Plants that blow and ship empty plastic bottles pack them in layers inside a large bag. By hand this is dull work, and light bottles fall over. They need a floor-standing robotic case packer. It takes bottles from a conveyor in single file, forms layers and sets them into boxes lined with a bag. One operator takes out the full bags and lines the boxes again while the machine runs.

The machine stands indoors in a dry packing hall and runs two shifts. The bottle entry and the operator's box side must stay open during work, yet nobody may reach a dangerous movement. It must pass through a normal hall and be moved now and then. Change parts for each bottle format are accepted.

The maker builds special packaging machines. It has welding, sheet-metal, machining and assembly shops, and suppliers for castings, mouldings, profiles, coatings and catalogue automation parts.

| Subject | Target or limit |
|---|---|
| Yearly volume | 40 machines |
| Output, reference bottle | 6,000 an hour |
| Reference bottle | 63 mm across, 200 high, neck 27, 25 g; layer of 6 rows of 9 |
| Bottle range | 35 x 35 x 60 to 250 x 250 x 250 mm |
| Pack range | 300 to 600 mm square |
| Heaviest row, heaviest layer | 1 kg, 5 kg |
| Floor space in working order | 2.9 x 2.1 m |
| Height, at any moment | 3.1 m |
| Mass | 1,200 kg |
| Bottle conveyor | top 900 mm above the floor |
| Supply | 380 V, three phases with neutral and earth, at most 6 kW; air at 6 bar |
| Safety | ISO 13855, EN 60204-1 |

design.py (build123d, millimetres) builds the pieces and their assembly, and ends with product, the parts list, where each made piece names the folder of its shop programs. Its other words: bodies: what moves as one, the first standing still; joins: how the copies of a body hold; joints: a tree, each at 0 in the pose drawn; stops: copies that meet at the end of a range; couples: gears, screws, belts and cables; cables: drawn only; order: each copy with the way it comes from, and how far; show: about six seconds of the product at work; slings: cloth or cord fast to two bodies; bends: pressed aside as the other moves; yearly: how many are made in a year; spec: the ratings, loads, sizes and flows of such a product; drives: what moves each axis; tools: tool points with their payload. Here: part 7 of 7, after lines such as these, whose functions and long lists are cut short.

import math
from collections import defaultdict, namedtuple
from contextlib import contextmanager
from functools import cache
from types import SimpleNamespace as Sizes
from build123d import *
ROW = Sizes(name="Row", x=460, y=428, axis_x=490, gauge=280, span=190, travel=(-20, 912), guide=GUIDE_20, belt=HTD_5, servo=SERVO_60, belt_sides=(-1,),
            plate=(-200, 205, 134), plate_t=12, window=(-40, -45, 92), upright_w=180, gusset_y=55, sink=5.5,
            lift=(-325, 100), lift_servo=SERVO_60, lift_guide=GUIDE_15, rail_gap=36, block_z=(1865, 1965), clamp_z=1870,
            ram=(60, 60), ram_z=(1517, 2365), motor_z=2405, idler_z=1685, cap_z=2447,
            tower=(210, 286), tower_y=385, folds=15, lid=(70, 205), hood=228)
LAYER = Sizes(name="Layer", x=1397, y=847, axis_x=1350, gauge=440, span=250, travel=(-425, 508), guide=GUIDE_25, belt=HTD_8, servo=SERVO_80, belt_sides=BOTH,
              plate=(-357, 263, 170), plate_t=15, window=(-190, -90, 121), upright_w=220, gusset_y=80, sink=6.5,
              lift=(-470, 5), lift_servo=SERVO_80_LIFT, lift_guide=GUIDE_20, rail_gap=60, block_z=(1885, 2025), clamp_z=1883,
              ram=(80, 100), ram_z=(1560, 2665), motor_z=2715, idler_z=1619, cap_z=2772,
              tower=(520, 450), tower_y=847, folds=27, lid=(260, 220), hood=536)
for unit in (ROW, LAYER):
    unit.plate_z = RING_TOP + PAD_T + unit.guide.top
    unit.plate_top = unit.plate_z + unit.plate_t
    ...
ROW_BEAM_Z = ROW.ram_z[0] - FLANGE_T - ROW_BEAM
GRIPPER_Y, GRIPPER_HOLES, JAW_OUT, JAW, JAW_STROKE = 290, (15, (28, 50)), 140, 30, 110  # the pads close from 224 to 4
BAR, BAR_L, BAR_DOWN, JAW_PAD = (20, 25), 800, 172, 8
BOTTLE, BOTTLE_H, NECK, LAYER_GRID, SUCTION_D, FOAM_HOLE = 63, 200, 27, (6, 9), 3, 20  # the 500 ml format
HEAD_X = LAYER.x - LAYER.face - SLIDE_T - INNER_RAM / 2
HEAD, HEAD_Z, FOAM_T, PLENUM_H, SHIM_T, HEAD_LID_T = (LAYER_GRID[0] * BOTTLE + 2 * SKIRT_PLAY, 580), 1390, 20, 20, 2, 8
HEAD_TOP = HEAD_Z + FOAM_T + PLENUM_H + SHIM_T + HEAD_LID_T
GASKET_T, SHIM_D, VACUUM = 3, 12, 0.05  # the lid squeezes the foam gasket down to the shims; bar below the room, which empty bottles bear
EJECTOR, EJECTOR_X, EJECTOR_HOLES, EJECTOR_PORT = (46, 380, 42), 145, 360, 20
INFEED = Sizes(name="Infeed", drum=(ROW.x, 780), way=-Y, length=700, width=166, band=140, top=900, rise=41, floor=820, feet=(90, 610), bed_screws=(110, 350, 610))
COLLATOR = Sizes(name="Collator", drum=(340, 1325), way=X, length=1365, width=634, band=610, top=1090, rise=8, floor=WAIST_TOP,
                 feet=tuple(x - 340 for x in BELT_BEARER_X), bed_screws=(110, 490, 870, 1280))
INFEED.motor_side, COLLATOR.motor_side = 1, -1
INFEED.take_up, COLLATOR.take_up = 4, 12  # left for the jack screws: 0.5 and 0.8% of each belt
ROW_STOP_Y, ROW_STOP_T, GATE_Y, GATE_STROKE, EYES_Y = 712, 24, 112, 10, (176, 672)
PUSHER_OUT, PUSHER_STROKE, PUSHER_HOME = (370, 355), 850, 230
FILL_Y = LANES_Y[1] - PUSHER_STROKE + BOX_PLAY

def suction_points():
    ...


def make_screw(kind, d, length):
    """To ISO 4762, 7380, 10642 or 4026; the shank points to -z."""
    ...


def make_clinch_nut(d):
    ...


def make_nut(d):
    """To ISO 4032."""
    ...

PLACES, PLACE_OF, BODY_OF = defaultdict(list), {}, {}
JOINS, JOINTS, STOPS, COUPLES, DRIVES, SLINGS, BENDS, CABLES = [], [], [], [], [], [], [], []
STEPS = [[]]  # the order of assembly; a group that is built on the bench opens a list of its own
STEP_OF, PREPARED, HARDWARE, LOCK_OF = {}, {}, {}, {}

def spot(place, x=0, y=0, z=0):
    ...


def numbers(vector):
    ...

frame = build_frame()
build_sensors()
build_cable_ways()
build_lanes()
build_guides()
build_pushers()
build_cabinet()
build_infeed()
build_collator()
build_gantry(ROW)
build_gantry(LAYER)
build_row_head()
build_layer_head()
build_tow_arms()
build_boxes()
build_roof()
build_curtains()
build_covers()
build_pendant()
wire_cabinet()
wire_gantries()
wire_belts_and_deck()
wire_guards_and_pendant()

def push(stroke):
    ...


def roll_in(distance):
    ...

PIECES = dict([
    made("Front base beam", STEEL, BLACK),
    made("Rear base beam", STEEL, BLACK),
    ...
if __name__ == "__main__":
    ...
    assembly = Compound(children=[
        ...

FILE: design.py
        *[place * make_screw("Cap", 8, 25) for place in PLACES["Cap screw M8x25"]],  # Cap screw M8x25
        *[place * make_screw("Cap", 8, 35) for place in PLACES["Cap screw M8x35"]],  # Cap screw M8x35
        *[place * make_screw("Cap", 8, 45) for place in PLACES["Cap screw M8x45"]],  # Cap screw M8x45
        *[place * make_screw("Cap", 8, 50) for place in PLACES["Cap screw M8x50"]],  # Cap screw M8x50
        *[place * make_screw("Cap", 10, 25) for place in PLACES["Cap screw M10x25"]],  # Cap screw M10x25
        *[place * make_screw("Cap", 10, 30) for place in PLACES["Cap screw M10x30"]],  # Cap screw M10x30
        *[place * make_clinch_nut(4) for place in PLACES["Clinch nut M4"]],  # Clinch nut M4
        *[place * make_clinch_nut(5) for place in PLACES["Clinch nut M5"]],  # Clinch nut M5
        *[place * make_clinch_nut(6) for place in PLACES["Clinch nut M6"]],  # Clinch nut M6
        *[place * make_screw("Countersunk", 4, 12) for place in PLACES["Countersunk screw M4x12"]],  # Countersunk screw M4x12
        *[place * make_screw("Countersunk", 5, 10) for place in PLACES["Countersunk screw M5x10"]],  # Countersunk screw M5x10
        *[place * make_screw("Countersunk", 5, 16) for place in PLACES["Countersunk screw M5x16"]],  # Countersunk screw M5x16
        *[place * make_screw("Countersunk", 5, 20) for place in PLACES["Countersunk screw M5x20"]],  # Countersunk screw M5x20
        *[place * make_screw("Countersunk", 5, 25) for place in PLACES["Countersunk screw M5x25"]],  # Countersunk screw M5x25
        *[place * make_screw("Countersunk", 6, 16) for place in PLACES["Countersunk screw M6x16"]],  # Countersunk screw M6x16
        *[place * make_nut(4) for place in PLACES["Nut M4"]],  # Nut M4
        *[place * make_nut(5) for place in PLACES["Nut M5"]],  # Nut M5
        *[place * make_nut(6) for place in PLACES["Nut M6"]],  # Nut M6
        *[place * make_nut(8) for place in PLACES["Nut M8"]],  # Nut M8
        *[place * make_nut(10) for place in PLACES["Nut M10"]],  # Nut M10
        *[place * make_screw("Set", 5, 6) for place in PLACES["Set screw M5x6"]],  # Set screw M5x6
        *[place * make_screw("Set", 5, 40) for place in PLACES["Set screw M5x40"]],  # Set screw M5x40
        *[place * make_screw("Set", 6, 6) for place in PLACES["Set screw M6x6"]],  # Set screw M6x6
        *[place * make_screw("Set", 6, 10) for place in PLACES["Set screw M6x10"]],  # Set screw M6x10
        *[place * make_screw("Set", 6, 40) for place in PLACES["Set screw M6x40"]],  # Set screw M6x40
    ])

ROW_SET, LAYER_PICK = COLLATOR.drum[1] - ROW.y, COLLATOR.drum[1] - LAYER.y
ROW_GRIP = {conveyor.name: conveyor.top + BOTTLE_H - (ROW_BEAM_Z - BAR_DOWN + BAR[1]) for conveyor in (INFEED, COLLATOR)}
ON_THE_NECKS = JAW_OUT - BAR[0] - JAW_PAD - NECK / 2
product = {
    "name": "Robotic bottle bagging case packer",
    "yearly": 40,
    "pieces": {**PIECES, **HARDWARE},
    "bodies": {body: [copy for copy in BODY_OF if BODY_OF[copy] == body] for body in dict.fromkeys(BODY_OF.values())},
    "joins": JOINS,
    "joints": JOINTS,
    "stops": STOPS,
    "couples": COUPLES,
    "slings": SLINGS,
    "bends": BENDS,
    "drives": DRIVES,
    "tools": [{"on": "Plenum-1", "at": [HEAD_X, LAYER.y, HEAD_Z], "payload_kg": 5},
              {"on": "Row beam-1", "at": [ROW.x, ROW.y, ROW_BEAM_Z - BAR_DOWN + BAR[1] / 2], "payload_kg": 1}],

    # Supply rails
    #   380 V, 3 phases + N + PE, 10 A: mains cable (13 mm, 5 x 2.5) > gland > isolator > breaker. PE runs on to the earth bar of the terminal strip; from there
    #     mounting plate, cabinet, frame, service panel and door each have a wire, on a toothed washer and a masked spot. Motors are earthed by their cables.
    #   Drive rail, 380/230 V, 10 A: breaker > contactor 1 > contactor 2 > a 6 mm lead (cores of 1.0) to each drive; the servo drives share the three phases.
    #   24 V, 10 A: breaker > power supply > fuse block > controller, safety relay, fan (2 A each), terminal strip, servo drives' logic and brakes (4 A each).
    #   Switched 24 V: power supply > contactor 1 > contactor 2 > fuse block > motor rollers (4 A each).
    #   Air, 6 bar: service unit with dump valve > 10 mm hose > valve bank. Sealed regulators give the pushers and the gate 1.8 bar.
    # Loads, their drivers and their cables
    #   Row travel, row lift (400 W, 2.8 A, 8.4 A peak): servo drives 400. Layer travel, layer lift (750 W, 4.8 A, limited to 8.6 A): servo drives 750.
    #     Each has one orange 9 mm hybrid cable: 4 x 1.0 for the motor, a pair for the encoder, and on the lifts a pair for the 24 V brake.
    #     The encoders count turns without power, so no axis is homed after a stop. The braking resistor (6 mm) takes the layer lift's 300 J a descent.
    #     The row drives brake into resistors of their own, built in.
    #     On machines that take heads for packs over 450, the layer lift's drive is set to half speed and monitors that limit as a safety function.
    #   Infeed, collator (200 W, 0.7 A): an inverter each, 8 mm cables.
    #   Motor rollers (24 V, 2.5 A peak): a roller driver each, 6 mm from the fuse block, whose terminals also pass on the controller's run signal.
    #   Jaws, ejector, bottle gate, two pushers: one valve each, 6 and 8 mm hoses; the valve bank and dump valve by a 6 mm cable from the controller.
    #   Bottle eyes, row eye, jaw switch, vacuum switch, home switches, signal tower: 4 mm cables to the terminal strip, a 10 mm trunk on to the controller.
    #   Four box eyes, four pusher switches, eight muting eyes, two lane curtains: 4 mm to the sensor boxes, 6 mm on to the terminal strip, a core each.
    #   Touch screen, black and green buttons: 8 mm cable through the arm. Fan: 4 mm from the fuse block. The drives hang on the controller's bus.
    #   Safety relay, by the terminal strip: the pendant's stop and blue reset buttons (6 mm), door locks, curtains and muting eyes. Direct (4 mm): scanner, rear stop button.
    # Stop circuit, category 1
    #   The safety relay signals the stop to all six drives, which brake at their torque limit: the row carriage in 0.06 s and 45 mm, the others sooner.
    #   After 0.1 s it takes their torque off, which sets the lifts' brakes, and drops both contactors and the controller's outputs: the rollers lose
    #   their supply and the air is dumped. Then it unlocks the doors. Only the blue button, from which the cell is in view, arms it again.
    #   If the mains fail, the drives' dynamic brakes stop the carriages.
    # Each cable is drawn as one sheath from terminal to terminal, without its cores and plugs
    "cables": CABLES,
    "order": STEPS[0],
    "show": [
        # The row clamp takes a row from the infeed, the head takes a layer from the collating belt, and a box is pushed to the filling place.
        {"move": {"row lift": ROW_GRIP["Infeed"], "layer travel": LAYER_PICK, "infeed": -500, "collator": 500, **push(300)}, "seconds": 1},
        {"move": {"left jaw": ON_THE_NECKS, "right jaw": ON_THE_NECKS, "bottle gate": GATE_STROKE, "layer lift": -50, **push(450)}, "seconds": 0.5},
        {"move": {"row lift": 40, "layer lift": 0, **push(570)}, "seconds": 0.4},
        # Both cross over and set down. The pusher goes home before the next box reaches it.
        {"move": {"row travel": ROW_SET, "layer travel": FILL_Y - LAYER.y, **push(PUSHER_STROKE), "bottle gate": 0, "infeed": -1100}, "seconds": 1.3},
        {"move": {"row lift": ROW_GRIP["Collator"], "layer lift": -445, "fill pusher": 580, "front lane": -300}, "seconds": 1.1},
        {"move": {"left jaw": 0, "right jaw": 0, "fill pusher": 460}, "seconds": 0.4},
        {"move": {"row lift": 40, "layer lift": 0, "fill pusher": 220, **roll_in(140)}, "seconds": 1.1},
        # Back to the start, while the belt takes the row to the fence.
        {"move": {"row travel": 0, "layer travel": 0, "collator": 1050, "fill pusher": 0, **roll_in(340)}, "seconds": 1},
    ],
    "spec": {"grams": 1000000,
             "size": [2653, 1880, 2810], "volts": 380, "watts": 3200,
             # The vacuum's way from a bottle's mouth through the plenum to the ejector; compressed air runs only in hoses and bought valves.
             "flows": [{"of": "air", "bar": VACUUM, "bore": SUCTION_D - 0.5,
                        "in": numbers(spot(Pos(HEAD_X, LAYER.y, HEAD_Z), *suction_points()[0], FOAM_T / 2)),
                        "out": [HEAD_X + EJECTOR_X, LAYER.y, HEAD_TOP - HEAD_LID_T / 2]}]},
}
